**Hand-over after customer visit: water pump for skids and replacement sales**

The customer builds irrigation and wash-water skids and also replaces worn pumps on older sites. They want a flanged end-suction centrifugal pump complete with its electric motor, 6,000 a year.

**Duty.** Clean water up to 70 °C, 20 m³/h at 28 m head. Users open valves too far, so 25 m³/h must not overload the motor. System pressure reaches 10 bar. Bearings should last 20,000 hours.

**Supply.** Three-phase 380 V, 50 Hz, from an existing 10 A starter. The skids get splashed, so motor and connections need IP44.

**What it must fit**
- Existing plinths: four M12 anchors at 70 mm along the shaft by 190 mm across, centred under the delivery axis.
- Existing pipe positions, to EN 733: shaft 132 mm above the plinth, suction face 80 mm ahead of the delivery axis, delivery face 160 mm above the shaft.
- Older sites have PN16 flanges, DN50 suction and DN32 delivery. Newer ones have threaded steel pipe, G2 and G1¼. One pump must suit both.
- Each pipe may rest on its connection with 350 N.

**Space and handling.** The skid gives it 600 mm length, 300 mm width and 350 mm height. Two people lift it in, so 60 kg at most.

**Service.** A fitter must be able to change the shaft seal without touching the pipes, inside that space. Some pumps stand above their tank, so they are filled by hand before starting. All are emptied before frost.

**Cost.** Factory cost no more than €330, motor included.

**Our side.** The maker is a medium-sized pump and motor works with machining, press, welding, winding and paint shops. It buys from foundries for iron, steel, bronze and light alloys, from plastics and rubber moulders, and from the usual catalogue houses.

# The design

## What 20 m³/h at 28 m asks for

I aim above the duty point: about 32 m at 20 m³/h. At 25 m³/h and roughly 30 m, with 60% efficiency, the shaft takes 0.00694 × 9,810 × 30 / 0.6 = 3.4 kW. A 3 kW motor would be overloaded, so the motor is 4 kW. At 2,900 rpm that is 13.2 N·m. The line current is 4.7 A × √3 = 8.1 A, within the 10 A starter.

The load cases are:
- **Pressure:** 12 bar rated, 16 bar on test, against the 10 bar asked.
- **Radial thrust at shut-off:** 0.36 × 35 m × 9,810 × 0.166 × 0.016 = 330 N on the impeller.
- **Axial thrust:** 12 bar on the Ø28 shaft gives 740 N toward the motor.
- **Pipes:** 400 N on each flange.

## Getting pump and motor into 600 mm

| Question | Chosen | Alternative | Why it loses |
|---|---|---|---|
| Drive | Impeller on the motor's own shaft | Separate bearing bracket, coupling and baseplate | About 80 + 360 + 390 = 830 mm long, and about 90 kg |
| Speed | Two poles, Ø166 impeller | Four poles | Just reaching 28 m takes 166 × √(28/32) × 2 = 310 mm, wider than the 300 mm space before any casing |
| Opening | Toward the motor | Cover on the suction side | The suction pipe must come off for every seal |
| Threaded pipe | Loose threaded counterflanges | Threads in the casing | Would not bolt to the older sites' flanges |
| Impeller | Grey iron | Bronze | Clean water does not need it, and it costs more than iron |

The one-shaft layout also saves a coupling, a baseplate and two bearings, which serves the cost aim.

## Casing: pipe support and pressure vessel in one

The casing stands on the four anchors and carries both flanges, so pipe load does not pass through the motor. A small foot under the motor only rests on the floor.

The spiral grows from 87.5 to 98.5 mm outer radius and from 24 to 32 mm width. The DN32 flange is 18 mm thick over its raised face, as a standard iron one is, and 16 mm at its rim. Its back is a cone that runs into a hub. At 60 N·m each bolt pulls about 18,750 N, 11 mm outside the raised face, and bends a quarter of that face's edge, 61 mm: 18,750 × 11 × 6 / (61 × 16²) = 79 MPa. A 13 mm rim would take 120 MPa, and an ordinary spanner, which easily passes 60 N·m, could crack it.

Sunk nut seats give the M16 nuts a flat bearing. The nuts stand at least 11 mm out of the cone for the spanner, and the 55 mm bolts reach 6 mm past them.

The fill port's seat is 25 mm above the impeller's top. Its axis lies 7.5 mm outside the delivery flange's rim, so drill and tap pass the flange. The drain port enters at the bottom of the spiral.

## Closing the back so that the pipes can stay

A back cover with a Ø174 spigot and an O-ring closes the casing. Its 4 mm flange is clamped between casing and bracket by six M10 screws. At 12 bar the cover is pushed with 1.2 × π/4 × 174² = 28.5 kN. At 40 N·m each screw pulls about 20 kN, 120 kN together.

For a new seal, the six screws come out and motor, cover and impeller slide back 75 mm, from the shaft's tip to the joint face. The skid leaves 93 mm. The last 18 mm are too little to reach the impeller's nut, so the unit is then lifted out of that space. Taking the impeller off in place needs at least 129 mm: it reaches 71 mm ahead of the joint face and moves 58 mm forward before its rear neck ring clears the shaft's tip. A motor shorter by the missing 36 mm would lose power, so I ask the buyer whether the skid can leave 50 mm more free behind the cowl for a seal change, which gives the hands some room too.

## Keeping an overhung impeller off its rings

The impeller runs in Ø70.5 bores with Ø70 neck rings, 0.25 mm a side. Its middle is 104.5 mm ahead of the front bearing's. Taken as Ø28 throughout, the shaft bends about 0.08 mm at the front ring under 330 N.

The front bearing, a 6306, is located and takes the thrust. It sees 330 × 315/210.5 = 494 N radially. With 740 N of thrust the equivalent load is 0.56 × 494 + 1.8 × 740 = 1.61 kN. With a 28 kN rating, (28/1.61)³ million turns is about 30,000 hours. The rear 6206 floats on a wave washer.

## The motor

Stator and rotor cores are 120 mm long, with 0.45 mm air gap. Twenty closed rotor slots are skewed by one stator slot. The stator is shrunk into a finned frame. Four M6 tie bolts clamp that frame between the bracket, which doubles as the front shield, and the rear shield. A fan under a cowl blows along the fins.

The tie bolts pull outside the joint face, so two gussets, 6 mm thick at the root, tie each of the rear shield's lugs into its dish. With 4 mm gussets the lugs would come close to yield when the frame is hot, about 155 of 160 MPa, and a broken lug would loosen shield and cowl. The thicker ones raise the section modulus from about 470 to 640 mm³, which leaves 155 × 470 / 640 = 114 MPa, estimated.

For IP44, the terminal lid squeezes a 1.5 mm sponge to 1 mm, cables enter through glands, and lip seals close both shaft ends.

## Materials and processes at 6,000 a year

| Pieces | Material | Process | What it asks of the shape |
|---|---|---|---|
| Casing, impeller, back cover, bracket, counterflanges | Cast iron | Sand cast, machined | 1° draft, 2.5 mm stock on machined faces |
| Motor frame, rear shield, motor foot | Aluminium A380 | Die cast; frame and shield then machined | Draft, even walls |
| Shaft | Stainless steel 420 | Turned, milled, ground | Undercuts at ground shoulders |
| Rotor and stator cores | Electrical steel M400-50A | Stamped, stacked | One outline per stack |
| Cage | Aluminium A380 in the parts list; melt specified as 99.8% aluminium | Die cast into the core | Closed slots, gate flats |
| Windings; liners and wedges | Copper winding; polyester film | Wound and drawn in; cut and folded | Three tiers of coil ends |
| Cowl | Steel DC01 | Drawn, pierced | 6 mm bends |
| Fan, lid, port caps | PP, ABS V0, LDPE | Injection moulded | Thin, drafted walls |
| Terminal board; links | BMC; brass C260 | Pressed; stamped | Wells with draft |
| Plugs | Brass C360 | Turned from hexagon bar | Head as wide as the bar |
| Tie bolts | Bolt steel 23MnB4 | Headed, thread rolled | Shank thinner than the thread |
| Gaskets, slinger | EPDM, foam, NBR | Die cut | Flat outlines |
| Rating plate | Aluminium 5052-H32 | Stamped | Flat outline |

The volume pays for die-casting dies, which form the fins and terminal box in one piece. Bearings, shaft seal, lip seals, O-ring, circlips, glands, studs and standard screws are bought.

## Order of assembly

1. Fit the front bearing and its circlip in the bracket.
2. Cast the cage into the core, shrink it onto the shaft, and press on the rear bearing.
3. Press the rotor through the front bearing. Fit the shaft circlip and lip seal from the pump side.
4. Line and wind the stator, shrink the frame over it, and slide it on. Add rear shield, tie bolts, fan and cowl.
5. Fit the terminal parts and motor foot.
6. Add slinger, back cover, seal, key, impeller and nut.
7. Bolt on the casing. Fit plugs, gaskets, counterflanges and caps.

## Check against the brief

| Target | Verdict |
|---|---|
| 20 m³/h at 28 m | To be tested; about 32 m estimated |
| 25 m³/h without overload | To be tested; 3.4 kW estimated of 4 kW |
| 380 V, 10 A starter | To be tested; 8.1 A calculated |
| 10 bar | To be tested at 16 bar; rated 12 |
| Water to 70 °C | To be tested, as must the NPSH: hot water shortens the lift above a tank |
| Bearings 20,000 h | Fatigue life met by calculation: about 30,000 h at the front one, the more loaded; grease life to be tested |
| Plinth and EN 733 positions | Met: Ø14 holes at 70 × 190 mm, shaft at 132, faces at 80 and 160 |
| Flanged and threaded pipe | Met: both fit, and the delivery flange has the standard thickness; the suction flange, 18 mm against 20, takes 18,750 × 11.5 × 6 / (80 × 16²) = 63 MPa at 60 N·m |
| 350 N from each pipe | To be tested; about 1 MPa in the suction neck |
| 600 × 300 × 350 mm | Met: 507 × 245 × 318 over bolt heads, cowl and lugs |
| 60 kg | To be weighed; 47 kg estimated |
| Seal change with pipes in place | Missed in part: the pipes stay and the unit comes free in 75 of 93 mm, but it must be lifted out of the space to reach the seal; open until the buyer answers on the 50 mm |
| Filling and emptying | Met, with the delivery valve open while filling to let the air out, and a foot valve on pumps above their tank: one plug each, the drain's bore reaching 97 mm below the shaft and the spiral 95 |
| IP44 | To be tested |
| €330 | Not costed; served by one shaft, the iron impeller and die casting. Parts and labour must be summed before release |

**Weak spots, all still open**
- On a raised-face flange, 60 N·m stays the limit for the delivery flange's bolts. An ordinary spanner easily passes it, and twice that torque would bring about 158 MPa, not far from the 200 MPa at which common grey iron breaks. The casing must change to ductile iron, unless the buyer, whom I ask, can have torque wrenches used.
- Fits and shaft bending can use more than the neck rings' 0.25 mm. At their worst, the fits of cover and impeller give 0.15 mm, those of the bearings about 0.04 and bending 0.08, together 0.27 mm. The bores must grow to Ø70.6, which gives 0.3 mm a side, and rubbing at shut-off must then be tested.
- The parts list names A380 for the cage, but the ratings hold only with the 99.8% melt. The casting order must govern, and the parts list must be corrected to match.
- The shaft seal must never run dry. Nothing on the pump prevents it, so I also ask whether the starter can take a dry-running relay.

design.py (build123d, millimetres) builds the pieces and their assembly, and ends with product, the parts list, where each made piece names the folder of its shop programs. Its other words: bodies: what moves as one, the first standing still; joins: how the copies of a body hold; joints: a tree, each at 0 in the pose drawn; loose: taken away before the rest moves; order: each copy with the way it comes from, and how far; show: about six seconds of the product at work; stands: false if it is held, hung or bolted down; mounted: what a wall, door or bench holds; comes_out: pulls right out; in_place: wound, tied or threaded where it sits; yearly: how many are made in a year; spec: the ratings, loads, sizes and flows of such a product; drives: what moves each axis; tools: tool points with their payload; harnesses: wires and cables with their ends, holds and runs, cut to length; tolerances: datums, sizes and fits that matter, by piece. Part 1 of 3:

FILE: design.py
"""Close-coupled end-suction centrifugal pump, DN50 x DN32, with a 4 kW two-pole motor.

A name that ends in _X is a station along the shaft, from the outlet's axis toward the fan.
Pieces that lie round the shaft have its axis as their X axis and keep these stations.
"""
import math
from functools import cache

from build123d import *


# ---- Main sizes, EN 733
AXIS_H = 132
OUTLET_H = 160
INLET_X = -80
FOOT_L, FOOT_W, FOOT_T, FEET_ACROSS = 100, 48, 14, 240
ANCHOR_ALONG, ANCHOR_ACROSS, ANCHOR_D = 70, 190, 14  # for M12 anchors

# ---- Ratings; the torque is in N m
VOLTS, HERTZ, PHASE_AMPS, RATED_TORQUE, RATED_BAR = 380, 50, 4.7, 13.2, 12

# ---- Draft of the sand castings and of the die castings, outside and inside
SAND_DRAFT, SAND_POCKET_DRAFT, DIE_DRAFT, DIE_POCKET_DRAFT = 1, 2, 1.5, 3
IRON_STOCK = 2.5  # on the machined faces of sand castings

# ---- Flanges: rims, faces and holes of DIN 2501 PN16 DN50 and DN32, the inlet flange thinner than a standard iron one; pipe threads ISO 228 G2 and G1 1/4
# "plate" is a counterflange's thickness from its land, and "gap" what stays open at its rim.
INLET = dict(bore=50, rim=165, circle=125, raised=102, thick=18, plate=18, gap=4, boss=77, boss_h=7, thread=59.61, pipe_room=61, cap=64, cap_h=13)
OUTLET = dict(bore=32, rim=140, circle=100, raised=78, thick=18, plate=15, gap=3, boss=62, boss_h=4.5, thread=41.91, pipe_room=43, cap=45, cap_h=11)
RAISED_H, FLANGE_HOLE_D, FLANGE_THREAD, FLANGE_BOLT_L, PIPE_PITCH = 2, 18, 16, 55, 2.309
PIPE_THREAD_H, CAP_WALL, CAP_GRIP = 1.4, 1.2, 0.3
PIPE_ROOM_DEPTH = 6  # in each mouth of the casing, for the end of an ISO 7-1 pipe at its longest make-up
GASKET_W, GASKET_T, GASKET_FITTED_T, RECESS_PLAY = 9, 2.5, 2, 0.4  # a ring of 60 Shore A in a recess over the raised face
LAND_PAST_BOLTS = 8  # a counterflange's land seats on the casing on both sides of the bolt circle, so the bolts cannot dish it
OUTLET_RIM_T = 16
# The outlet flange's back is a cone that runs into a hub (radius, depth under the face): about 80 MPa when the bolts pull a raised-face flange onto it
OUTLET_HUB, OUTLET_HUB_END = (31, 22), (17, 46)
NUT_SEAT_D, NUT_SEAT_DEPTH = 29, 4.5  # sunk into that cone, from which a nut stands 11 or more for the spanner; the inlet flange's back is cored flat

# ---- Casing
CASING_BACK_X, RING_R = 44, 103
LUG_X, LUG_R, LUG_CIRCLE, LUG_COUNT, LONG_LUGS = 14, 12, 220, 6, (120, 240, 300)
# At 12 bar: about 50 MPa round the spiral, under 80 at the cutwater and the ribs' ends, and under 100 on the drilled edge of the fill port
VOLUTE_R, VOLUTE_W, VOLUTE_CORNER, VOLUTE_SHOULDER_X = 106, 32, 9, 32
RIB_T, FOOT_EDGE_R = 8, 2.5
CHAMBER_D = 174  # base circle of the volute and seat of the cover
IMPELLER_X = 7  # middle of the impeller's outlet
FRONT_GAP = 5.5  # between front shroud and front wall, which both stay as cast
NECK_RING_D, NECK_RING_PLAY, FRONT_WALL_X = 70, 0.5, IMPELLER_X - 22.5
# The discharge: its outer contour (y, z), and its sections (depth, width, corner radius, station of the middle) at even steps along that
DISCHARGE_PATH = [(-99, -34), (-106.5, 0), (-101, 36.5), (-83.5, 70), (-62, 92), (-43.5, 107), (-30.5, 121.5), (-24.5, 136), (-23, 149)]
DISCHARGE_SIZES = [(35, 29, 9, 0), (35, 31.5, 8.5, 0), (35, 34, 8, 0), (35, 37, 8, 0.5), (35, 39.5, 8, 1), (36, 41.5, 8.5, 1.5), (40, 43, 9.5, 1.5), (47, 44, 12, 1),
                   (51, 45, 15, 0.5), (48, 45.5, 18.5, 0), (46, 46, 22, 0)]
# The spiral inside, at the cutwater and where the diffuser begins: angle from +y, outer radius, width, corner radius.
# It widens toward the back, and its section grows evenly to the throat
SPIRAL_START, SPIRAL_END, SPIRAL_FRONT_X, SPIRAL_STEPS = (120, 87.5, 24, 5), (-180, 98.5, 32, 9), -7, 15
CUTWATER_BAY_AT, CUTWATER_BAY_R, CUTWATER_EDGE_R = (3.5, -23, 86), 11, 1.2
# The diffuser that goes on from it, given like the discharge
DIFFUSER_PATH = [(-SPIRAL_END[1], 0), (-93.5, 34), (-77.5, 65), (-57, 86.5), (-38.5, 102), (-24.5, 118), (-17.5, 134), (-15.5, 152)]
DIFFUSER_SIZES = [(26, *SPIRAL_END[2:], SPIRAL_FRONT_X + SPIRAL_END[2] / 2), (26, 32, 9.5, 8), (26, 31.5, 10, 7), (26, 31, 10, 6), (25, 30, 10, 4.5),
                  (24, 29, 10, 3.5), (24, 29, 10.5, 2.5), (25.5, 29, 11, 1.5), (27, 29.5, 11.5, 0.5), (29, 30, 13, 0), (31, 31, 15, 0)]
PLUG_D, PLUG_PITCH, PLUG_DRILL, PLUG_L, PLUG_HEAD, PLUG_WASHER_T = 13.16, 1.337, 11.8, 12, 5.5, 1.5  # ISO 228 G1/4
PLUG_AF = 11 / 16 * IN  # the nearest hexagon bar to 17
PLUG_NECK_D, PLUG_NECK_L, PLUG_LEAD = 11, 2, 1
FILL_Y = -77.5
FILL_H, PLUG_BOSS_R = 108, 12
DRAIN_X, DRAIN_H = -21.5, -91

# ---- Impeller: 25 m/s at the rim, for about 35 m of head at shut-off, 32 m at 20 m3/h and 27 m at 30 m3/h
IMPELLER_D, IMPELLER_OUT_W, EYE_D, SHROUD_T, HUB_R = 166, 8, 58, 4, 18
SHROUDS_X = [IMPELLER_X + side * (IMPELLER_OUT_W / 2 + SHROUD_T) for side in (-1, 1)]
EYE_X, FRONT_RING_X, HUB_FRONT_X, HUB_BACK_X, NECK_RING_X = [IMPELLER_X + x for x in (-34, -20, -12, 16, 20)]
VANE_COUNT, VANE_T, VANE_R, VANE_CENTRE, VANE_ARC = 6, 4, 64, 37, (-159, 86)  # one arc: 22 degrees at the eye, 25 at the rim
HUB_BACK_R = 22  # its turned face backs the whole tail of the seal, and its spring
BALANCE_D, BALANCE_CIRCLE = 5, 52
KEY_W, KEY_L, KEY_X, KEY_DEPTH, HUB_KEY_DEPTH = 6, 20, IMPELLER_X + 3, 3.5, 2.8  # DIN 6885

# ---- Back cover and shaft seal (size 28: the seat's bore of EN 12756, a short head that is 26.5 long when fitted)
COVER_X, COVER_RIM_D, COVER_RIM_T = IMPELLER_X + 12, 186, 7
COVER_INSET, COVER_RIM_PLAY = 2, 0.3  # its flange lies so far inside the casing's outline; its rim only centres the bracket
COVER_WALL = 9  # about 55 MPa at 12 bar
ORING_BORE, ORING_CORD, ORING_X, ORING_GROOVE_W, ORING_GROOVE_D = 168, 3.5, 37, 4.8, 168.4
SEAL_FACE_X, SEAT_D, SEAT_L = HUB_BACK_X + 26.5, 43, 7.5
SPIGOT_PLAY, SHAFT_HOLE_D, NECK_RING_L = 0.08, 34, 11
COVER_LIMITS = [0, 0.04]  # f7 on spigot and rim, which centre the impeller in its neck rings
RUBBER_GRIP = 1.1  # on the diameter: the seal's bellows and cup, the slinger and the lips of the lip seals

# ---- Bracket
BRACKET_X, BRACKET_FLANGE_T = 48, 14
BARREL_R, RECESS_R, BARREL_RIB_R, BARREL_RIB_W = 68.5, 58.5, 72.5, 15
MOTOR_FLANGE_X, MOTOR_FLANGE_EDGE_R, COLLAR_R = 109, 1.5, 81
BEARING_WALL_X, SLINGER_X, BEARING_HUB_R, BEARING_HUB_END_X = 89, 72, 43, 126
BEARING_SHOULDER_D = 64
SCREW_LAND_R, SCREW_LAND_STEP = 96, 2  # the flange's back is turned down under the washers

# ---- Shaft and bearings
SHAFT_TIP_X, SHAFT_END_X, THREAD_RELIEF = HUB_FRONT_X - 26, 380, 3.5
NUT_THREAD, IMPELLER_SEAT_D, SEAL_D, JOURNAL_D, ROTOR_SEAT_D, FAN_SEAT_D = 16, 22, 28, 30, 37, 24
FRONT_COLLAR_D, REAR_COLLAR_D, THREAD_RELIEF_D = 40, 36, 13
LIP_LAND_D = 29.9  # h11 for the front lip seal; the bearing passes over it without scoring it
SHAFT_FITS = {IMPELLER_SEAT_D: -0.03, SEAL_D: 0, LIP_LAND_D: 0, JOURNAL_D: 0.01, ROTOR_SEAT_D: 0.08}  # ground: a slip fit, seal lands, k5, a shrink fit
UNDERCUT_W, UNDERCUT_DEPTH = 2, 0.3  # run-out for the wheel at each ground shoulder
CENTRE_D, CENTRE_MOUTH, CENTRE_DEPTH = 2.5, 5.3, 5  # DIN 332 A
FRONT_BEARING = dict(x=102, d=72, w=19, split=43.4)  # 6306
REAR_BEARING = dict(x=314, d=62, w=16, split=40.2)  # 6206
FRONT_LIP_SEAL, REAR_LIP_SEAL = (JOURNAL_D, FRONT_BEARING["d"], 10), (SEAL_D, 42, 7)  # DIN 3760 A: shaft, bore, width
LIP_SEAL_FIT = 0.25
WAVES, WAVE_T, WAVE_W, WAVE_D = 4, 0.6, 5, REAR_BEARING["d"] - 1
WAVE_H, WAVE_FREE_H, WAVE_PRESS, WAVE_NEWTONS = 2.5, 4, 0.2, 200
SHAFT_CLIP = dict(groove=28.6, rim=36.5, t=1.5, slot=1.6)  # DIN 471 30
FAN_CLIP = dict(groove=22.9, rim=30, t=1.2, slot=1.3)  # DIN 471 24
BORE_CLIP = dict(groove=75, rim=64, t=2.5, slot=2.65)  # DIN 472 72

# ---- Stator and rotor
CORE_X, CORE_L, STATOR_D, STATOR_BORE, AIR_GAP = 165, 120, 148, 80, 0.45
STATOR_FIT = 0.2  # shrunk in, and still tight when the aluminium frame is at 100 C
STATOR_LIMITS, ROTOR_BORE_LIMITS = [-0.07, 0.05], [-0.03, 0.04]  # within these, both shrink fits carry the torque when hot
STATOR_SLOTS, SLOT_TOP_R, SLOT_FLOOR_R, SLOT_TOP_W, SLOT_FLOOR_W, SLOT_MOUTH, SLOT_CORNER = 24, 41, 58, 6, 10.4, 2.6, 3.5
SLOT_ANGLE = 360 / STATOR_SLOTS
LINER_T, LINER_CUFF = 0.3, 3.5
WEDGE_T, WEDGE_LAP, WEDGE_CORNER = 0.35, 4.5, 1.2
# The coils' ends lie in three tiers, one for each phase: its length along the shaft, its inner and its outer radius.
# Tiers and knees have 200 mm2 or more for the 107 mm2 of copper from two slots.
TIERS = {"U": (14, 52.2, 68.5), "V": (13.5, 52.2, 68.5), "W": (11.5, 46.5, 66)}
COIL_NECK, COIL_BORE_R, COIL_CORNER, COIL_BEND_R, COIL_GAP = LINER_CUFF + 0.5, 42, 3, 13, 1.5
KNEE_T, KNEE_DIP_L, KNEE_SPAN = 9.5, 5, 2 * (SLOT_ANGLE - COIL_GAP)
WRAPPED, WRAP_T, TIER_GAP = ("U", "V"), 0.25, 0.6  # with two phases wrapped, tape lies between any two
LAMINATION_T, SLOT_TURNS, WIRE_D = 0.5, 68, 1
STATOR_WELDS, WELD_GROOVE_R = 6, 1.5
LACINGS, LACING_W, LACING_T = STATOR_SLOTS // 2, 3, 0.3  # loops round each end of the winding
ROTOR_SLOTS, ROTOR_SKEW = 20, SLOT_ANGLE
ROTOR_STOCK = 0.2  # a side: the rotor is trued on its shaft
CAGE_MELT = "99.8% rotor aluminium, 59% IACS or more; no A380 ingot or returns"  # the motor's ratings hold only with this melt
END_RING_L, END_RING_R, END_RING_BORE, GATE_FLAT = 22, 39.3, 41, 38.8
END_RING_WALL = 6  # a channel section with the 320 mm2 of a solid ring
STIRRER_L = 24.5

# ---- Motor frame
FRAME_X, FRAME_END_X, FRAME_R, COLLAR_L = 124, 305, 78.5, 7
FRAME_SPIGOT_D, FRAME_SPIGOT_L, STATOR_RELIEF_L, FRAME_WAIST_X, FRAME_WAIST_R = 149, 5, 16, 205, 72.4
FRAME_SPIGOT_FIT = 0.01  # H7/k7: bracket and rear shield are tapped home, and centre the rotor within a tenth of the air gap
FRAME_SPIGOT_LIMITS = [-0.007, 0.033]  # k7, from the size as drawn
FRAME_SPREAD = 0.05  # the stator's shrink fit opens the frame's rear seat by so much, and the rear shield's spigot is larger by it
FIN_X, FIN_END_X, FIN_TIP_R, FIN_TIP_T, FIN_DRAFT, FIN_ROOT_R = 131, 298.5, 93.5, 2, 2, 1
SIDE_FIN_PITCH, TOP_FIN_PITCH, FINS_A_SIDE = 13.6, 13, 9
FIN_PADS_X, POST_GAP = (189, 244), 6
TIE_CIRCLE, TIE_THREAD, TIE_L, TIE_SHANK_D, TIE_THREAD_L = 170, 6, 205, 5.3, 20

# ---- Rear shield, fan and cowl
SHIELD_LUG_END_X, SHIELD_END_X, SHIELD_HUB_R = 314.5, 344, 36
SHIELD_FLOOR_X, SHIELD_WALL = 332.5, 4
SHIELD_WEBS, SHIELD_WEB_T, SHIELD_WEB_R = 8, 2.5, 67
GUSSET_CREST = [(SHIELD_LUG_END_X, 91), (323, 78.5, 15), (333.5, 72)]  # (x, radius) from a lug's back into the dish's wall
GUSSET_FLANKS = (-8.5, 8)  # beside the tie bolt, with room for its socket
FAN_X, FAN_HUB_L, FAN_D, FAN_BLADES, FAN_FLAT = 349, 26, 160, 9, 10
BLADE_ROOT_T, BLADE_TIP_T = 2, 1.2
FAN_DISC_T, FAN_HUB_WALL, FAN_FILLET = 2.5, 3.5, 0.7
COWL_X, COWL_KNEE_X, COWL_END_X, COWL_R, COWL_END_R, COWL_T = 304, 370, 397.5, 98, 78, 0.91
COWL_BEND_R, COWL_SCREW_X, COWL_SCREW_ANGLE = 6, 310, 39
GRILLE_SLOT, GRILLE_SPOKES, GRILLE_SPOKE_W, GRILLE_RADII = 6, 6, 3.5, range(21, 67, 9)

# ---- Motor foot: a leg that flares sideways, under a strap that lies between two fins
LEG_BACK_X, LEG_TOP, LEG_SOLE, LEG_H, LEG_WALL, LEG_WEB = 278, (24, 21), (14, 36), 39, 3, 3.5
STRAP_X, STRAP_L, STRAP_T, STRAP_SCREW_PITCH = 266, 50, 4, 37

# ---- Terminal box; heights are above the shaft's axis
BOX_X, BOX_W, BOX_H, BOX_CORNER, BOX_WALL = 173, 85, 97, 3.5, 4
BOX_GASKET_T, LID_LIP_H, LID_LIP_W = 1.5, 1, 1  # the lid's lip seats on the box when the sponge is squeezed by a third
BOX_FLOOR_R, BOX_FILLET = 77.2, 2
LID_H, LID_DRAFT, LID_WALL, LID_SCREW_PITCH, LID_SEAT_H, LID_BOSS_R = 30, 2, 2.5, 71, 2.5, 5.5
LID_FILLET, LID_EDGE_R = 0.7, 0.5
SPRUE_SPOT_D = 4
LID_WELL_D, LID_WELL_DEPTH, LID_WELL_DRAFT = 6.5, 18.5, 2.3  # core out the corner bosses above their threads
PANEL_W, PANEL_SILL, PANEL_DEPTH, PANEL_DRAFT = 48, 7, 1.4, 7
PANEL_RIBS, PANEL_RIB_PITCH, PANEL_RIB_H = 9, 4.6, 12
PLATE_W, PLATE_T, PLATE_NOTCH, PLATE_RECESS = 66, 0.46, 4.5, 1
GLAND_H, GLAND_PITCH, GLAND_THREAD, GLAND_THREAD_PITCH, GLAND_SEAT_D, GLAND_DEPTH = 82, 33, 20, 1.5, 25.5, 10  # EN 60423 M20x1.5
GLAND_PAD_L, GLAND_PAD_H, GLAND_PAD_T = 63, 96, 1
GLAND_SEAT_Y = 0.3 - GLAND_PAD_T - BOX_W / 2
BOARD_X, BOARD_H, BOARD_L, BOARD_W, BOARD_T, STUD_PITCH = 180, 86, 50, 32, 12, 18
STUD_THREAD, STUD_L, STUD_FLOOR, BOARD_SCREW_FLOOR, LUG_T, LINK_T = 4, 20, 4, 3.5, 0.8, 0.91
LEAD_WINDOW_X, EARTH_AT = 144.5, (192, 29, 82)
# The winding's leads in the order of their studs: how far beside the middle each leaves its tier, and its length
LEADS = {"U1": (4, 45), "V1": (13, 67), "W1": (18, 90), "W2": (4, 55), "U2": (13, 63), "V2": (13, 82)}

# ---- Standard fasteners by thread
HEX_HEAD = {4: (7, 2.8), 6: (10, 4), 10: (16, 6.4), 16: (24, 10)}  # ISO 4017: across flats, height
NUT = {4: (7, 3.2), 16: (24, 14.8)}  # ISO 4032: across flats, height
WASHER = {4: (4.3, 9, 0.8), 6: (6.4, 12, 1.6), 10: (10.5, 20, 2), 16: (17, 30, 3)}  # ISO 7089: bore, outside, thickness
SPRING_WASHER = {4: (4.3, 9, 0.5)}  # DIN 137, drawn down flat
LOCK_WASHER = {4: (4.3, 8, 0.5), 5: (5.3, 10, 0.6)}  # DIN 6798 A, drawn down flat and without teeth
PAN_HEAD = {4: (8, 3.1)}  # ISO 7045: diameter, height
CLEARANCE = {4: 4.5, 5: 5.5, 6: 6.6, 10: 11}  # ISO 273
PITCH = {4: 0.7, 5: 0.8, 6: 1, 10: 1.5, 16: 2}

# ---- Screws: thread, length
# Tightening, in N m: flange bolts 60 and casing screws 40 (both joints close iron on iron round each bolt), impeller nut 50,
# plugs 15, tie bolts 6, foot screws 4, terminal nuts, earth and cowl screws 1.2, lid and board screws 0.4.
CASING_SCREW, COWL_SCREW, FOOT_SCREW, LID_SCREW = (10, 35), (4, 8), (5, 12), (4, 30)
BOARD_SCREW, EARTH_SCREW = (4, 10), (4, 8)

# ---- Tapped holes: thread, its depth, depth drilled
CASING_TAP, COWL_TAP, FOOT_TAP = (CASING_SCREW[0], 22, 25), (COWL_SCREW[0], 8.5, 10), (FOOT_SCREW[0], 10.5, 12)
LID_TAP, BOARD_TAP = (LID_SCREW[0], 9, 10.5), (BOARD_SCREW[0], 8, 9.5)
FILL_TAP, DRAIN_TAP = (PLUG_D, 13, 55), (PLUG_D, 19, 21.5)


def polar(radius, angle):
    return radius * math.cos(math.radians(angle)), radius * math.sin(math.radians(angle))


def across(x):
    """The plane square to the shaft at a station; its own x and y are the pump's y and z."""
    return Plane.YZ.offset(x)


def outline(points, plane=Plane.XY):
    """A closed sketch through (u, v) corners; a third number rounds that corner. On XY it is a half section (x, radius)."""
    with BuildSketch(plane) as sketch:
        Polygon(*[p[:2] for p in points], align=None)
        for u, v, radius in (p for p in points if len(p) == 3):
            fillet(sketch.vertices().sort_by_distance((u, v, 0))[0], radius)
    return sketch.sketch


def turned(points):
    """A body round z, from its half section (radius, z)."""
    with BuildPart() as part:
        revolve(outline(points, Plane.XZ), Axis.Z)
    return part.part


def coaxial(points):
    """A body round the shaft, from its half section (x, radius)."""
    with BuildPart() as part:
        revolve(outline(points), Axis.X)
    return part.part


def bored(points):
    """All that lies between an outline (x, radius) and the axis."""
    return coaxial([(points[0][0], 0), *points, (points[-1][0], 0)])


def slope(angle):
    return math.tan(math.radians(angle))


def band(x0, x1, d0, d1):
    """The half section of a plain ring between two stations and two diameters."""
    return outline([(x0, d0 / 2), (x1, d0 / 2), (x1, d1 / 2), (x0, d1 / 2)])


@cache
def tapped(d, depth, drilled, drill=None):
    """The room of a tapped hole from z = 0 downward: thread at its major diameter, then the drill and its point."""
    r = (drill or d - PITCH[d]) / 2
    with BuildPart() as hole:
        revolve(outline([(0, 0), (d / 2, 0), (d / 2, -depth), (r, -depth), (r, -drilled), (0, -drilled - 0.6 * r)], Plane.XZ), Axis.Z)
    return hole.part


def facing(at, way):
    """A place whose z axis points that way."""
    return Plane(at, z_dir=way).location


def flange_holes(flange):
    return PolarLocations(flange["circle"] / 2, 4, 45)


LUG_SPOTS = [polar(LUG_CIRCLE / 2, 360 / LUG_COUNT * k) for k in range(LUG_COUNT)]
ANCHOR_SPOTS = [(i * ANCHOR_ALONG / 2, j * ANCHOR_ACROSS / 2) for j in (-1, 1) for i in (-1, 1)]
TIE_SPOTS = [polar(TIE_CIRCLE / 2, 45 + 90 * k) for k in range(4)]
COWL_SCREW_ANGLES = [COWL_SCREW_ANGLE + 90 * k for k in range(4)]
LID_SPOTS = [(BOX_X + i * LID_SCREW_PITCH / 2, j * LID_SCREW_PITCH / 2) for i in (-1, 1) for j in (-1, 1)]
STUD_SPOTS = [(BOARD_X + i * STUD_PITCH, j * STUD_PITCH / 2) for j in (-1, 1) for i in (-1, 0, 1)]
BOARD_SCREWS_X = [BOARD_X + i * STUD_PITCH / 2 for i in (-1, 1)]
GLANDS_X = [BOX_X + i * GLAND_PITCH / 2 for i in (-1, 1)]
STRAP_SCREWS_X = [STRAP_X + i * STRAP_SCREW_PITCH / 2 for i in (-1, 1)]
BOX_FLOOR_SCREWS = [*[(x, 0, BOARD_H) for x in BOARD_SCREWS_X], EARTH_AT]
FOOT_SEAT = LEG_H + STRAP_T - AXIS_H
CORE_ENDS = [Pos(CORE_X, 0, 0) * Rot(0, 0, 180), Pos(CORE_X + CORE_L, 0, 0)]  # x points away from the cores


# ---------------------------------------------------------------- Pump end

def duct_sections(contour, sizes):
    """Rounded rectangles at even steps along a contour in the volute's middle plane, square to it and on its inner side."""
    path, sections = Edge.make_spline([Vector(0, y, z) for y, z in contour]), []
    for k, (depth, width, corner, x) in enumerate(sizes):
        t = k / (len(sizes) - 1)
        with BuildSketch(Plane(path @ t + (x, 0, 0), x_dir=(1, 0, 0), z_dir=path % t)) as section:
            RectangleRounded(width, depth, corner, align=(Align.CENTER, Align.MIN))
        sections.append(section.sketch)
    return sections


def lug():
    """One screw lug with its flanks, on +x of a sketch."""
    u, v = polar(LUG_R, 62)
    with BuildSketch() as sketch:
        with Locations((LUG_CIRCLE / 2, 0)):
            Circle(LUG_R)
            Polygon((u, -v), (u, v), (u - 20, v + 20 * u / v), (u - 20, -v - 20 * u / v), align=None)
    return sketch.sketch


def lugged_ring(x, inset=0):
    """The outline that casing, back cover and bracket share: a ring with six screw lugs."""
    with BuildSketch(across(x)) as ring:
        Circle(RING_R)
        with PolarLocations(0, LUG_COUNT):
            add(lug())
        fillet([v for v in ring.vertices() if abs(math.hypot(v.X, v.Y) - RING_R) < 0.01], 5)
        if inset:
            offset(amount=-inset)
    return ring.sketch


def junction(builder):
    """The edges along which the last feature meets the body, front to back."""
    return sorted(builder.edges(Select.NEW), key=lambda edge: [round(v, 2) for v in edge.center()])


def casing_foot():
    """The foot on the +y side: a sole with a web that leans in toward the axis, and the rib across it. Draft runs from the rib to both ends."""
    floor, outer, land = -AXIS_H, FEET_ACROSS / 2, RIB_T + 1
    top, inner, half = floor + FOOT_T + 0.7, outer - FOOT_W - 0.5, FOOT_L / 2
    with BuildPart() as foot:
        section = outline([(inner, floor - 5), (outer, floor - 5), (outer, top, FOOT_EDGE_R + 1), (inner + 9.5, top, 3), (inner - 15, top + 40), (inner - 31, top + 40), (inner, top - 1, 5)], across(land))
        extrude(section, -land)
        extrude(section, half + 1 - land, taper=SAND_DRAFT)
        mirror(about=Plane.YZ)
        extrude(outline([(-half, floor), (half, floor), (half, top - 1, 4), (6, top + 37), (-6, top + 37), (-half, top - 1, 4)], Plane.XZ), outer + 1, both=True, mode=Mode.INTERSECT)
        ends = [face for face in foot.faces() if abs(face.normal_at().X) > 0.3]
        fillet([e for face in ends for e in face.edges() if floor + 1 < e.center().Z < top + 36 and sum(e in other.edges() for other in ends) == 1], FOOT_EDGE_R)
    with BuildPart() as rib:
        extrude(outline([(outer - 6, top - 4), (outer - 19, top + 27, 90), (93.5, -40), (70, -60), (56, -82), (inner + 6, top - 4)], Plane.YZ), RIB_T / 2, both=True)
        fillet([e for e in rib.edges() if abs(e.center().X) > 1 and e.center().Y > 92 and e.center().Z > top], 2.5)
    return foot.part, rib.part


def casing_lugs():
    """Three lugs stand free behind the volute; those behind the fill boss and the feet run on into them."""
    with BuildPart() as lugs:
        extrude(lugged_ring(CASING_BACK_X), LUG_X - CASING_BACK_X, taper=-SAND_DRAFT)
        front = lugs.faces().sort_by(Axis.X)[0]
        with BuildPart(mode=Mode.PRIVATE) as long_lugs:
            extrude(lugged_ring(CASING_BACK_X), -CASING_BACK_X, taper=-SAND_DRAFT)
            with BuildSketch(across(0)):
                for angle in LONG_LUGS:
                    with PolarLocations(LUG_CIRCLE / 2, 1, angle):
                        Rectangle(3 * LUG_R, 4 * LUG_R)
            extrude(amount=LUG_X + 5, mode=Mode.INTERSECT)
        fillet(front.edges(), 2.5)
        add(long_lugs.part)
    return lugs.part


def roof(ridge, back):
    """The room between two heights; at the first it falls away from the casing's parting by the draft."""
    half = OUTLET["rim"] / 2 + 1
    eaves = ridge + math.copysign(half * slope(SAND_DRAFT), back - ridge)
    with BuildPart() as part:
        extrude(outline([(-half, back), (half, back), (half, eaves), (0, ridge), (-half, eaves)], Plane.XZ), FEET_ACROSS, both=True)
    return part.part


def outlet_flange():
    """With its hub; the rim is thick enough for a G1/8 gauge port to be drilled in from outside."""
    rim, raised, step = OUTLET["rim"] / 2, OUTLET["raised"] / 2, OUTLET_H - RAISED_H
    (hub, hub_z), (end, end_z) = [(r, OUTLET_H - depth) for r, depth in (OUTLET_HUB, OUTLET_HUB_END)]
    return turned([(0, end_z), (end, end_z), (hub, hub_z, 7), (rim, step - OUTLET_RIM_T, 2), (rim, step), (raised, step), (raised, OUTLET_H), (0, OUTLET_H)]).rotate(Axis.Z, 90)


@cache
def casing_outside():
    """The casing without its hollows. The mould parts at x = 0."""
    flange_back, half = INLET_X + INLET["thick"], VOLUTE_W / 2
    with BuildPart() as ribs:
        extrude(outline([(flange_back - 4, -53), (-18, -59), (-18, 59), (flange_back - 4, 53)]), RIB_T / 2, both=True)
        extrude(outline([(flange_back - 4, 0), (flange_back - 4, -46), (-34, -72, 8), (-14, -72), (-14, 0)], Plane.XZ), RIB_T / 2, both=True)
        fillet([e for e in ribs.edges() if abs((e % 0.5).X) > 0.5 and math.hypot(e.center().Y, e.center().Z) > 45], 3)
    with BuildPart() as fill_boss:
        with BuildSketch(Plane((0, FILL_Y + 25, FILL_H))):
            SlotCenterToCenter(50, 2 * PLUG_BOSS_R + 1, rotation=90)
        extrude(amount=-66)
        add(roof(FILL_H - 1, 0), mode=Mode.INTERSECT)
        fillet([e for e in fill_boss.edges() if e.center().Z > FILL_H - 2 and abs(e.center().X) > 1], 1.5)
        with Locations((0, FILL_Y, FILL_H)):
            Cylinder(PLUG_BOSS_R - 1.5, 2, align=(Align.CENTER, Align.CENTER, Align.MAX))
    with BuildPart() as body:
        # Inlet flange, suction neck, domed front wall and volute
        revolve(outline([(INLET_X, 0), (INLET_X, INLET["raised"] / 2), (INLET_X + RAISED_H, INLET["raised"] / 2), (INLET_X + RAISED_H, INLET["rim"] / 2),
                         (flange_back, INLET["rim"] / 2 + 0.3, 2), (flange_back, 33, 4), (-48, 34, 6), (-40, 42, 5), (-30.5, 42, 7), (-26, 61, 80), (-half, 91, 10),
                         (-half, VOLUTE_R - 0.3, VOLUTE_CORNER), (0, VOLUTE_R), (half + 3, VOLUTE_R - 0.4, 20), (VOLUTE_SHOULDER_X, RING_R - 1), (VOLUTE_SHOULDER_X, 0)], Plane.XZ), Axis.X)
        # Ribs behind the inlet flange: one at each side, one down toward the drain
        add(ribs.part)
        fillet(junction(body), 2.5)
        # Boss of the drain plug
        with BuildSketch(across(DRAIN_X)):
            with Locations((0, DRAIN_H)):
                Circle(PLUG_BOSS_R)
        extrude(amount=-DRAIN_X - 4, taper=-3)
        fillet(junction(body), 2)
        # Feet
        for member in casing_foot():
            add([member, member.mirror(Plane.XZ)])
            fillet(junction(body), 3.5)
        # The discharge grows out of the volute and bends up under the outlet flange
        loft(duct_sections(DISCHARGE_PATH, DISCHARGE_SIZES))
        add(outlet_flange())
        fillet(junction(body), 3)
        add(fill_boss.part)
        fillet(junction(body), 2)
        add(casing_lugs())
    return body.part


def spiral_sections():
    """Rounded rectangles round the impeller, whose outer radius, width and corners grow evenly from the cutwater on"""
    sections = []
    for k in range(SPIRAL_STEPS):
        angle, radius, width, corner = [a + (b - a) * k / SPIRAL_STEPS for a, b in zip(SPIRAL_START, SPIRAL_END)]
        with BuildSketch(Plane((SPIRAL_FRONT_X + width / 2, *polar(radius, angle)), x_dir=(1, 0, 0), z_dir=(0, *polar(1, angle - 90)))) as section:
            RectangleRounded(width, DIFFUSER_SIZES[0][0], corner, align=(Align.CENTER, Align.MIN))
        sections.append(section.sketch)
    return sections


@cache
def casing_waterway():
    """Suction bore, impeller chamber, spiral and diffuser as the core leaves them"""
    ring_r, seat_r = (NECK_RING_D + NECK_RING_PLAY) / 2 - IRON_STOCK, CHAMBER_D / 2 - IRON_STOCK
    diffuser = duct_sections(DIFFUSER_PATH, DIFFUSER_SIZES)
    with BuildPart() as water:
        revolve(outline([(INLET_X - 5, 0), (INLET_X - 5, INLET["bore"] / 2), (-62, INLET["bore"] / 2), (EYE_X - 2, EYE_D / 2), (EYE_X + 1, ring_r, 4), (FRONT_WALL_X, ring_r),
                         (FRONT_WALL_X, 39, 3), (FRONT_WALL_X + 3, 44, 5), (SHROUDS_X[0] - FRONT_GAP, seat_r + 1, 2), (COVER_X, seat_r), (CASING_BACK_X + 5, seat_r), (CASING_BACK_X + 5, 0)]), Axis.X)
        loft([*spiral_sections(), diffuser[0]])
        loft(diffuser)
        # The cutwater's nose is a half-round bay that runs out into both side walls
        with Locations(CUTWATER_BAY_AT):
            Sphere(CUTWATER_BAY_R, rotation=(0, 0, -90))
        fillet(junction(water), CUTWATER_EDGE_R)
        with BuildSketch(Plane.XY.offset(DIFFUSER_PATH[-1][1] - 3)):
            Circle(OUTLET["bore"] / 2)
        extrude(amount=OUTLET["thick"] + 5)
    return water.part


def casing_seats():
    """The bores (x, radius) for the cover (H7), with a lead-in for its O-ring, and for the impeller's neck ring"""
    seat, ring = CHAMBER_D / 2, (NECK_RING_D + NECK_RING_PLAY) / 2
    return ([(CASING_BACK_X, seat + 1), (CASING_BACK_X - 2.5, seat), (IMPELLER_X + 2, seat)],
            [(FRONT_WALL_X + 0.5, ring + 1), (FRONT_WALL_X - 0.5, ring), (EYE_X - 2, ring)])


def make_casing():
    with BuildPart() as casing:
        add(casing_outside())
        add(casing_waterway(), mode=Mode.SUBTRACT)
        add([bored(seat) for seat in casing_seats()], mode=Mode.SUBTRACT)
        for mouth, flange in ((facing((INLET_X, 0, 0), (-1, 0, 0)), INLET), (Pos(0, 0, OUTLET_H), OUTLET)):
            with Locations(mouth):
                Hole(flange["pipe_room"] / 2, PIPE_ROOM_DEPTH)
        with BuildSketch(across(INLET_X)):
            with flange_holes(INLET):
                Circle(FLANGE_HOLE_D / 2)
        extrude(amount=INLET["thick"], mode=Mode.SUBTRACT)
        with Locations(facing((0, 0, OUTLET_H - OUTLET["thick"] - NUT_SEAT_DEPTH), (0, 0, -1))):
            with flange_holes(OUTLET):
                CounterBoreHole(FLANGE_HOLE_D / 2, NUT_SEAT_D / 2, NUT_SEAT_DEPTH, OUTLET["thick"] + NUT_SEAT_DEPTH)
        with BuildSketch(Plane.XY.offset(-AXIS_H)):
            with Locations(*ANCHOR_SPOTS):
                Circle(ANCHOR_D / 2)
        extrude(amount=FOOT_T + 1, mode=Mode.SUBTRACT)
        with Locations(*[facing((CASING_BACK_X, y, z), (1, 0, 0)) for y, z in LUG_SPOTS]):
            add(tapped(*CASING_TAP), mode=Mode.SUBTRACT)
        with Locations((0, FILL_Y, FILL_H)):
            add(tapped(*FILL_TAP, PLUG_DRILL), mode=Mode.SUBTRACT)
        with Locations(facing((DRAIN_X, 0, DRAIN_H), (-1, 0, 0))):
            add(tapped(*DRAIN_TAP, PLUG_DRILL), mode=Mode.SUBTRACT)
    return casing.part


def counterflange_back(flange):
    """The turned outline (radius, z) from the bore over the boss to the rim."""
    boss, rim, plate, top = flange["boss"] / 2, flange["rim"] / 2 - flange["plate"] * slope(SAND_DRAFT), flange["plate"], flange["plate"] + flange["boss_h"]
    return [(flange["thread"] / 2, top), (boss, top, 1.2), (boss + 1, plate, 1.5), (rim - 0.8, plate), (rim, plate - 0.8)]


def counterflange_face(flange):
    """The turned outlines (radius, z) from the land: inward over the gasket's recess to the bore, and outward to the rim"""
    recess, floor, land = (flange["raised"] + RECESS_PLAY) / 2, RAISED_H + GASKET_FITTED_T, flange["circle"] / 2 + LAND_PAST_BOLTS
    return ([(recess, 0), (recess, floor), (flange["thread"] / 2, floor)],
            [(land, 0), (land, flange["gap"], 1.5), (flange["rim"] / 2, flange["gap"])])


def counterflange(flange):
    """A threaded pipe flange; its land is z = 0."""
    inward, outward = counterflange_face(flange)
    with BuildPart() as part:
        revolve(outline([*counterflange_back(flange), *reversed(outward), *inward], Plane.XZ), Axis.Z)
        with flange_holes(flange):
            Hole(FLANGE_HOLE_D / 2)
    return part.part


def make_inlet_counterflange():
    return counterflange(INLET)


def make_outlet_counterflange():
    return counterflange(OUTLET)


def flat_ring(bore, outside, thick):
    with BuildPart() as ring:
        with BuildSketch():
            Circle(outside / 2)
            Circle(bore / 2, mode=Mode.SUBTRACT)
        extrude(amount=thick)
    return ring.part


def flange_gasket(flange):
    """At its free thickness; the counterflange's recess centres it on the raised face"""
    return flat_ring(flange["raised"] - 2 * GASKET_W, flange["raised"], GASKET_T)


def make_inlet_gasket():
    return flange_gasket(INLET)


def make_outlet_gasket():
    return flange_gasket(OUTLET)


def port_cap(flange):
    """A tapered cup whose ribs seat in the pipe thread's chamfer and bite its crests; its brim lies on z = 0."""
    major, deep, brim = flange["thread"] / 2, flange["cap_h"], flange["cap"] / 2
    r, crest, taper = major - PIPE_THREAD_H - 0.1, major - PIPE_THREAD_H + CAP_GRIP, deep * slope(1)
    with BuildPart() as rib:
        extrude(outline([(r - 0.5, 0), (major, 0), (major - 0.01, -CAP_GRIP), (crest, -PIPE_THREAD_H), (crest - taper, 5 - deep), (r - 0.5, 2.5 - deep)], Plane.XZ), 1, both=True)
        extrude(outline([(-0.6, 0), (0.6, 0), (0.6 - taper, -deep), (taper - 0.6, -deep)], Plane.YZ), brim, both=True, mode=Mode.INTERSECT)
    with BuildPart() as cap:
        revolve(outline([(0, -deep), (r - taper, -deep, 2), (r, 0, 0.5), (brim, 0), (brim - 0.1, CAP_WALL, 0.7), (r - CAP_WALL, CAP_WALL, 1),
                         (r - taper - CAP_WALL, CAP_WALL - deep, 0.8), (0, CAP_WALL - deep)], Plane.XZ), Axis.Z)
        add([rib.part.rotate(Axis.Z, 45 * k) for k in range(8)])
    return cap.part


def make_inlet_cap():
    return port_cap(INLET)


def make_outlet_cap():
    return port_cap(OUTLET)


@cache
def hexagon(flats, height, both=True):
    """A hexagon on z = 0 with its corners turned off at the top, or at both ends."""
    corner = flats / math.sqrt(3)
    drop = 0.8 * (corner + 0.1 - flats / 2)
    with BuildPart() as head:
        with BuildSketch():
            RegularPolygon(corner, 6)
        extrude(amount=height)
        foot = [(flats / 2 - 0.05, 0), (corner + 0.1, drop)] if both else [(corner + 0.1, 0)]
        revolve(outline([(0, 0), *foot, (corner + 0.1, height - drop), (flats / 2 - 0.05, height), (0, height)], Plane.XZ), Axis.Z, mode=Mode.INTERSECT)
    return head.part


def make_plug():
    r, root = PLUG_D / 2, PLUG_NECK_D / 2
    with BuildPart() as plug:
        add(hexagon(PLUG_AF, PLUG_HEAD, False))
        revolve(outline([(0, 0), (root, 0), (root, -PLUG_NECK_L), (r, -PLUG_NECK_L), (r, PLUG_LEAD - PLUG_L), (r - PLUG_LEAD, -PLUG_L), (0, -PLUG_L)], Plane.XZ), Axis.Z)
    return plug.part


@cache
def impeller_passages():
    """The water between the shrouds as the core leaves it, parted by the backward-curved vanes"""
    rim, eye, nose = IMPELLER_D / 2, EYE_X - IRON_STOCK, HUB_FRONT_X - IRON_STOCK
    front, back = IMPELLER_X - IMPELLER_OUT_W / 2, IMPELLER_X + IMPELLER_OUT_W / 2
    with BuildSketch() as vane:
        with BuildLine():
            camber = CenterArc((VANE_CENTRE, 0), VANE_R, *VANE_ARC)
        SlotArc(camber, VANE_T)
    with BuildPart() as water:
        revolve(outline([(eye, 0), (eye, EYE_D / 2), (HUB_FRONT_X, EYE_D / 2, 9), (front, rim - 3, 30), (front, rim + 8), (back, rim + 8), (back, HUB_R + 1, 12),
                         (nose, HUB_R - 1, 2), (nose, 0)]), Axis.X)
        with BuildSketch(across(eye)):
            with PolarLocations(0, VANE_COUNT):
                add(vane.sketch)
        extrude(amount=back + 1 - eye, mode=Mode.SUBTRACT)
        fillet(junction(water), 2)
    return water.part


def impeller_outline(stock=0):
    """From the eye over both neck rings and shrouds to the hub's back (x, radius)"""
    rim, ring, (front, back) = IMPELLER_D / 2, NECK_RING_D / 2, SHROUDS_X
    lean = stock / 10
    return [(EYE_X - stock, ring + stock - 2 * lean), (FRONT_RING_X + stock, ring + stock), (FRONT_RING_X + 5.5, ring + 5.5, 3), (front, rim),
            *([(front, rim + stock - lean), (IMPELLER_X, rim + stock)] if stock else []), (back, rim + stock - lean), (back, ring + stock + lean, 2), (NECK_RING_X, ring + stock),
            (NECK_RING_X, ring - 5), (back + 1, ring - 5.5, 2), (back + 1, HUB_BACK_R + 0.5, 2), (HUB_BACK_X + stock, HUB_BACK_R - lean)]


def impeller_bore():
    """From the hub's back (x, radius), H7"""
    r = IMPELLER_SEAT_D / 2
    return [(HUB_BACK_X, r + 0.5), (HUB_BACK_X - 0.5, r), (HUB_FRONT_X, r)]


def make_impeller():
    """Closed, with a neck ring at each side and balance holes inside the rear one"""
    with BuildPart() as impeller:
        add(bored(impeller_outline()))
        add(impeller_passages(), mode=Mode.SUBTRACT)
        add(bored([*impeller_bore(), (HUB_FRONT_X, HUB_R), (EYE_X, HUB_R)]), mode=Mode.SUBTRACT)
        with BuildSketch(across(HUB_FRONT_X)):
            Rectangle(KEY_W, IMPELLER_SEAT_D / 2 + HUB_KEY_DEPTH, align=(Align.CENTER, Align.MIN))  # DIN 6885 keyway
            with PolarLocations(BALANCE_CIRCLE / 2, VANE_COUNT):
                Circle(BALANCE_D / 2)
        extrude(amount=HUB_BACK_X - HUB_FRONT_X, mode=Mode.SUBTRACT)
    return impeller.part


def cover_spigot():
    """The outline (x, radius) that enters the casing, up to the flange."""
    spigot, rim = (CHAMBER_D - SPIGOT_PLAY) / 2, (COVER_RIM_D - SPIGOT_PLAY) / 2
    return [(COVER_X, spigot - 1), (COVER_X + 2, spigot), (CASING_BACK_X, spigot), (CASING_BACK_X, rim)]


def cover_rim():
    """The rim that centres in the bracket, from its back."""
    rim, back = (COVER_RIM_D - SPIGOT_PLAY) / 2, CASING_BACK_X + COVER_RIM_T
    return [(back, rim - 0.5), (back - 0.5, rim)]


def seal_seat():
    """The bore for the seal's cup, with its lead-in."""
    floor = SEAL_FACE_X + SEAT_L
    return [(SEAL_FACE_X + 0.5, SEAT_D / 2 + 0.6), (SEAL_FACE_X + 2, SEAT_D / 2), (floor, SEAT_D / 2), (floor, SHAFT_HOLE_D / 2), (floor + 6, SHAFT_HOLE_D / 2)]


def cover_cast_faces():
    """The hollow of the back from the hub outward, and the seal chamber from the neck ring inward."""
    wall = COVER_X + COVER_WALL
    return ([(seal_seat()[-1][0], 33, 5), (wall, 43, 4), (wall, 77.5, 4), (CASING_BACK_X + COVER_RIM_T, 79)],
            [(COVER_X + NECK_RING_L, (NECK_RING_D + NECK_RING_PLAY) / 2 - IRON_STOCK), (seal_seat()[0][0], 28.5, 3)])


def make_back_cover():
    """The casing's back wall and seal chamber; only the edge of its flange shows, which the screws clamp between casing and bracket."""
    ring, (hollow, chamber) = (NECK_RING_D + NECK_RING_PLAY) / 2, cover_cast_faces()
    with BuildPart() as flange:
        extrude(lugged_ring(CASING_BACK_X, COVER_INSET), BRACKET_X - CASING_BACK_X)
        with BuildSketch(across(CASING_BACK_X)):
            Circle(CHAMBER_D / 2)
            with Locations(*LUG_SPOTS):
                Circle(CLEARANCE[CASING_SCREW[0]] / 2)
        extrude(amount=BRACKET_X - CASING_BACK_X, mode=Mode.SUBTRACT)
    with BuildPart() as cover:
        revolve(outline([(COVER_X, ring + 0.5), (COVER_X + 0.5, ring), (COVER_X + NECK_RING_L, ring), *chamber, *seal_seat(), *hollow, *cover_rim(), *reversed(cover_spigot())]), Axis.X)
        revolve(band(ORING_X - ORING_GROOVE_W / 2, ORING_X + ORING_GROOVE_W / 2, ORING_GROOVE_D, CHAMBER_D), Axis.X, mode=Mode.SUBTRACT)
        add(flange.part)
    return cover.part


def bracket_outside():
    flange_back = BRACKET_X + BRACKET_FLANGE_T + SCREW_LAND_STEP
    with BuildPart() as body:
        extrude(lugged_ring(BRACKET_X), flange_back - BRACKET_X, taper=SAND_DRAFT)
        # Barrel with four ribs, recessed between them at both sides
        with BuildSketch(across(flange_back)) as barrel:
            Circle(BARREL_R)
            with PolarLocations(0, 2):
                Polygon((1, 0), (BARREL_R, -BARREL_R), (BARREL_R + 5, 0), (BARREL_R, BARREL_R), align=None, mode=Mode.SUBTRACT)
            Circle(RECESS_R)
            with PolarLocations(0, 2, 45, 180):
                Rectangle(2 * BARREL_RIB_R, BARREL_RIB_W)
            fillet([v for v in barrel.vertices() if abs(v.Y) > 1], 2.2)
        extrude(amount=MOTOR_FLANGE_X - flange_back, taper=SAND_DRAFT)
        # Motor flange with four lugs for the tie bolts
        with BuildSketch(across(FRAME_X)) as flange:
            Circle(COLLAR_R)
            with PolarLocations(0, 4, 45):
                add(outline([(74, -17), (92.5, -8, 1.5), (92.5, 8, 1.5), (74, 17)]))
            fillet([v for v in flange.vertices() if abs(math.hypot(v.X, v.Y) - COLLAR_R) < 0.01 and abs(v.Y) > 1], 3)
        extrude(amount=MOTOR_FLANGE_X - FRAME_X, taper=-SAND_DRAFT)
        for x in (flange_back, MOTOR_FLANGE_X):
            fillet(body.faces().filter_by(Plane.YZ).filter_by_position(Axis.X, x - 0.1, x + 0.1)[0].inner_wires()[0].edges(), 2)
        fillet(body.faces().filter_by(Plane.YZ).filter_by_position(Axis.X, MOTOR_FLANGE_X - 0.1, MOTOR_FLANGE_X + 0.1)[0].outer_wire().edges(), MOTOR_FLANGE_EDGE_R)
        # Spigot, bearing hub and the room round it
        nose = FRAME_X + FRAME_SPIGOT_L
        revolve(outline([(nose, 0), *frame_spigot(FRAME_X, 1), (FRAME_X, 0)]), Axis.X)
        revolve(outline([(BEARING_HUB_END_X, 0), *bracket_recess(), (nose, 0)]), Axis.X, mode=Mode.SUBTRACT)
    return body.part


def bracket_recess():
    """The outline (x, radius) of the room for the winding's front end"""
    floor = MOTOR_FLANGE_X + 7
    return [(BEARING_HUB_END_X, BEARING_HUB_R, 5), (floor, BEARING_HUB_R + 1, 3), (floor, 68.5, 3), (FRAME_X + FRAME_SPIGOT_L, 69.5)]

def bracket_rooms():
    """The leakage room with its vents and drain: one core."""
    front = BRACKET_X - 10
    with BuildPart() as rooms:
        # It follows the barrel's wall, and reaches round the bearing's hub
        with BuildSketch(across(front)) as section:
            Circle(BARREL_R - 7)
            Rectangle(80, 2 * BARREL_R, mode=Mode.INTERSECT)
            Circle(RECESS_R - 5.5)
            fillet([v for v in section.vertices() if abs(v.Y) > 1], 6)
        extrude(amount=MOTOR_FLANGE_X - front, taper=SAND_DRAFT)
        fillet(rooms.edges().group_by(Axis.X)[-1], 3)
        revolve(outline([(BEARING_WALL_X, 0), (BEARING_WALL_X, BEARING_HUB_R - 0.5, 2.5), (MOTOR_FLANGE_X, BEARING_HUB_R, 3),
                         (MOTOR_FLANGE_X, BEARING_HUB_R + 4), (MOTOR_FLANGE_X + 1, BEARING_HUB_R + 4), (MOTOR_FLANGE_X + 1, 0)]), Axis.X, mode=Mode.SUBTRACT)
        # A vent in each recess
        with BuildSketch(Plane.XZ):
            with Locations((BEARING_WALL_X - 5.5, 25)):
                RectangleRounded(10, 22, 2)
        extrude(amount=BARREL_R, both=True)
        # Drain slot underneath
        with BuildSketch(Plane((BRACKET_X + 22, 0, -80))):
            SlotOverall(62, 10)
        extrude(amount=32)
    return rooms.part


def bracket_seats():
    """The bores (x, radius), both H7 and from the pump's side: for the cover's rim, and for lip seal and 6306 bearing down to a shoulder"""
    rim, seat, hole, shoulder = COVER_RIM_D / 2, FRONT_BEARING["d"] / 2, BEARING_SHOULDER_D / 2, FRONT_BEARING["x"] + FRONT_BEARING["w"]
    return ([(BRACKET_X, rim + 0.5), (BRACKET_X + 0.5, rim), (CASING_BACK_X + COVER_RIM_T + COVER_RIM_PLAY, rim)],
            [(BEARING_WALL_X, seat + 0.5), (BEARING_WALL_X + 1.5, seat), (shoulder, seat), (shoulder, hole), (BEARING_HUB_END_X, hole)])


def make_bracket():
    """Joins casing and motor, and is the motor's front shield."""
    land, clip = BRACKET_X + BRACKET_FLANGE_T, FRONT_BEARING["x"]
    with BuildPart() as bracket:
        add(bracket_outside())
        add(bracket_rooms(), mode=Mode.SUBTRACT)
        add([bored(seat) for seat in bracket_seats()], mode=Mode.SUBTRACT)
        revolve(band(clip - BORE_CLIP["slot"], clip, 0, BORE_CLIP["groove"]), Axis.X, mode=Mode.SUBTRACT)
        revolve(band(land, land + 2 * SCREW_LAND_STEP, 2 * SCREW_LAND_R, LUG_CIRCLE + 4 * LUG_R), Axis.X, mode=Mode.SUBTRACT)
        with BuildSketch(across(BRACKET_X)):
            with Locations(*LUG_SPOTS):
                Circle(CLEARANCE[CASING_SCREW[0]] / 2)
        extrude(amount=BRACKET_FLANGE_T, mode=Mode.SUBTRACT)
        with BuildSketch(across(MOTOR_FLANGE_X)):
            with Locations(*TIE_SPOTS):
                Circle(TIE_THREAD / 2)  # tapped through
        extrude(amount=FRAME_X - MOTOR_FLANGE_X, mode=Mode.SUBTRACT)
    return bracket.part


def make_slinger():
    return flat_ring(SEAL_D - RUBBER_GRIP, 50, 3)  # stretched onto the shaft


# ---------------------------------------------------------------- Motor

def centre_hole():
    r, cone = CENTRE_D / 2, (CENTRE_MOUTH - CENTRE_D) / 2 / slope(30)
    return turned([(0, 0), (CENTRE_MOUTH / 2, 0), (r, -cone), (r, -CENTRE_DEPTH), (0, -CENTRE_DEPTH - 0.6 * r)])


def shaft_profile():
    """The shaft's outline (x, radius) from the impeller's thread to the fan's end, without its grooves."""
    front, rear = FRONT_BEARING["x"] + FRONT_BEARING["w"], REAR_BEARING["x"]
    nut, fan, collar, rear_collar = NUT_THREAD / 2, FAN_SEAT_D / 2, FRONT_COLLAR_D / 2, REAR_COLLAR_D / 2
    hub, seal, land, journal, core = [(d + fit) / 2 for d, fit in SHAFT_FITS.items()]
    thread_end, land_x, journal_x, journal_end = HUB_FRONT_X + THREAD_RELIEF, BEARING_WALL_X - 1, FRONT_BEARING["x"], rear + REAR_BEARING["w"]
    return [(SHAFT_TIP_X, nut - 1.5), (SHAFT_TIP_X + 1.5, nut), (thread_end, nut), (thread_end, hub - 0.5), (thread_end + 0.5, hub),
            (HUB_BACK_X, hub), (HUB_BACK_X, seal - 0.7), (HUB_BACK_X + 2, seal), (land_x - 2.5, seal), (land_x, land), (journal_x - SHAFT_CLIP["slot"], land), (journal_x, journal),
            (front, journal), (front, collar - 0.5), (front + 0.5, collar), (CORE_X - 0.5, collar), (CORE_X, collar - 0.5), (CORE_X, core),
            (CORE_X + CORE_L, core), (CORE_X + CORE_L + 2, rear_collar), (rear - 0.5, rear_collar), (rear, rear_collar - 0.5), (rear, journal),
            (journal_end, journal), (journal_end + 2, seal), (FAN_X - 2, seal), (FAN_X, seal - 0.5), (FAN_X, fan), (SHAFT_END_X - 1, fan), (SHAFT_END_X, fan - 1)]


def shaft_grooves():
    """Each groove's two stations and its root diameter."""
    def undercut(x, way, seat):
        return x, x + way * UNDERCUT_W, seat - 2 * UNDERCUT_DEPTH

    return {"thread relief": (HUB_FRONT_X, HUB_FRONT_X + THREAD_RELIEF, THREAD_RELIEF_D),
            "impeller seat undercut": undercut(HUB_BACK_X, -1, IMPELLER_SEAT_D),
            "front journal undercut": undercut(FRONT_BEARING["x"] + FRONT_BEARING["w"], -1, JOURNAL_D),
            "bearing circlip groove": (FRONT_BEARING["x"] - SHAFT_CLIP["slot"], FRONT_BEARING["x"], SHAFT_CLIP["groove"]),
            "rotor seat undercut": undercut(CORE_X, 1, ROTOR_SEAT_D),
            "rear journal undercut": undercut(REAR_BEARING["x"], 1, JOURNAL_D),
            "fan circlip groove": (FAN_X + FAN_HUB_L, FAN_X + FAN_HUB_L + FAN_CLIP["slot"], FAN_CLIP["groove"])}
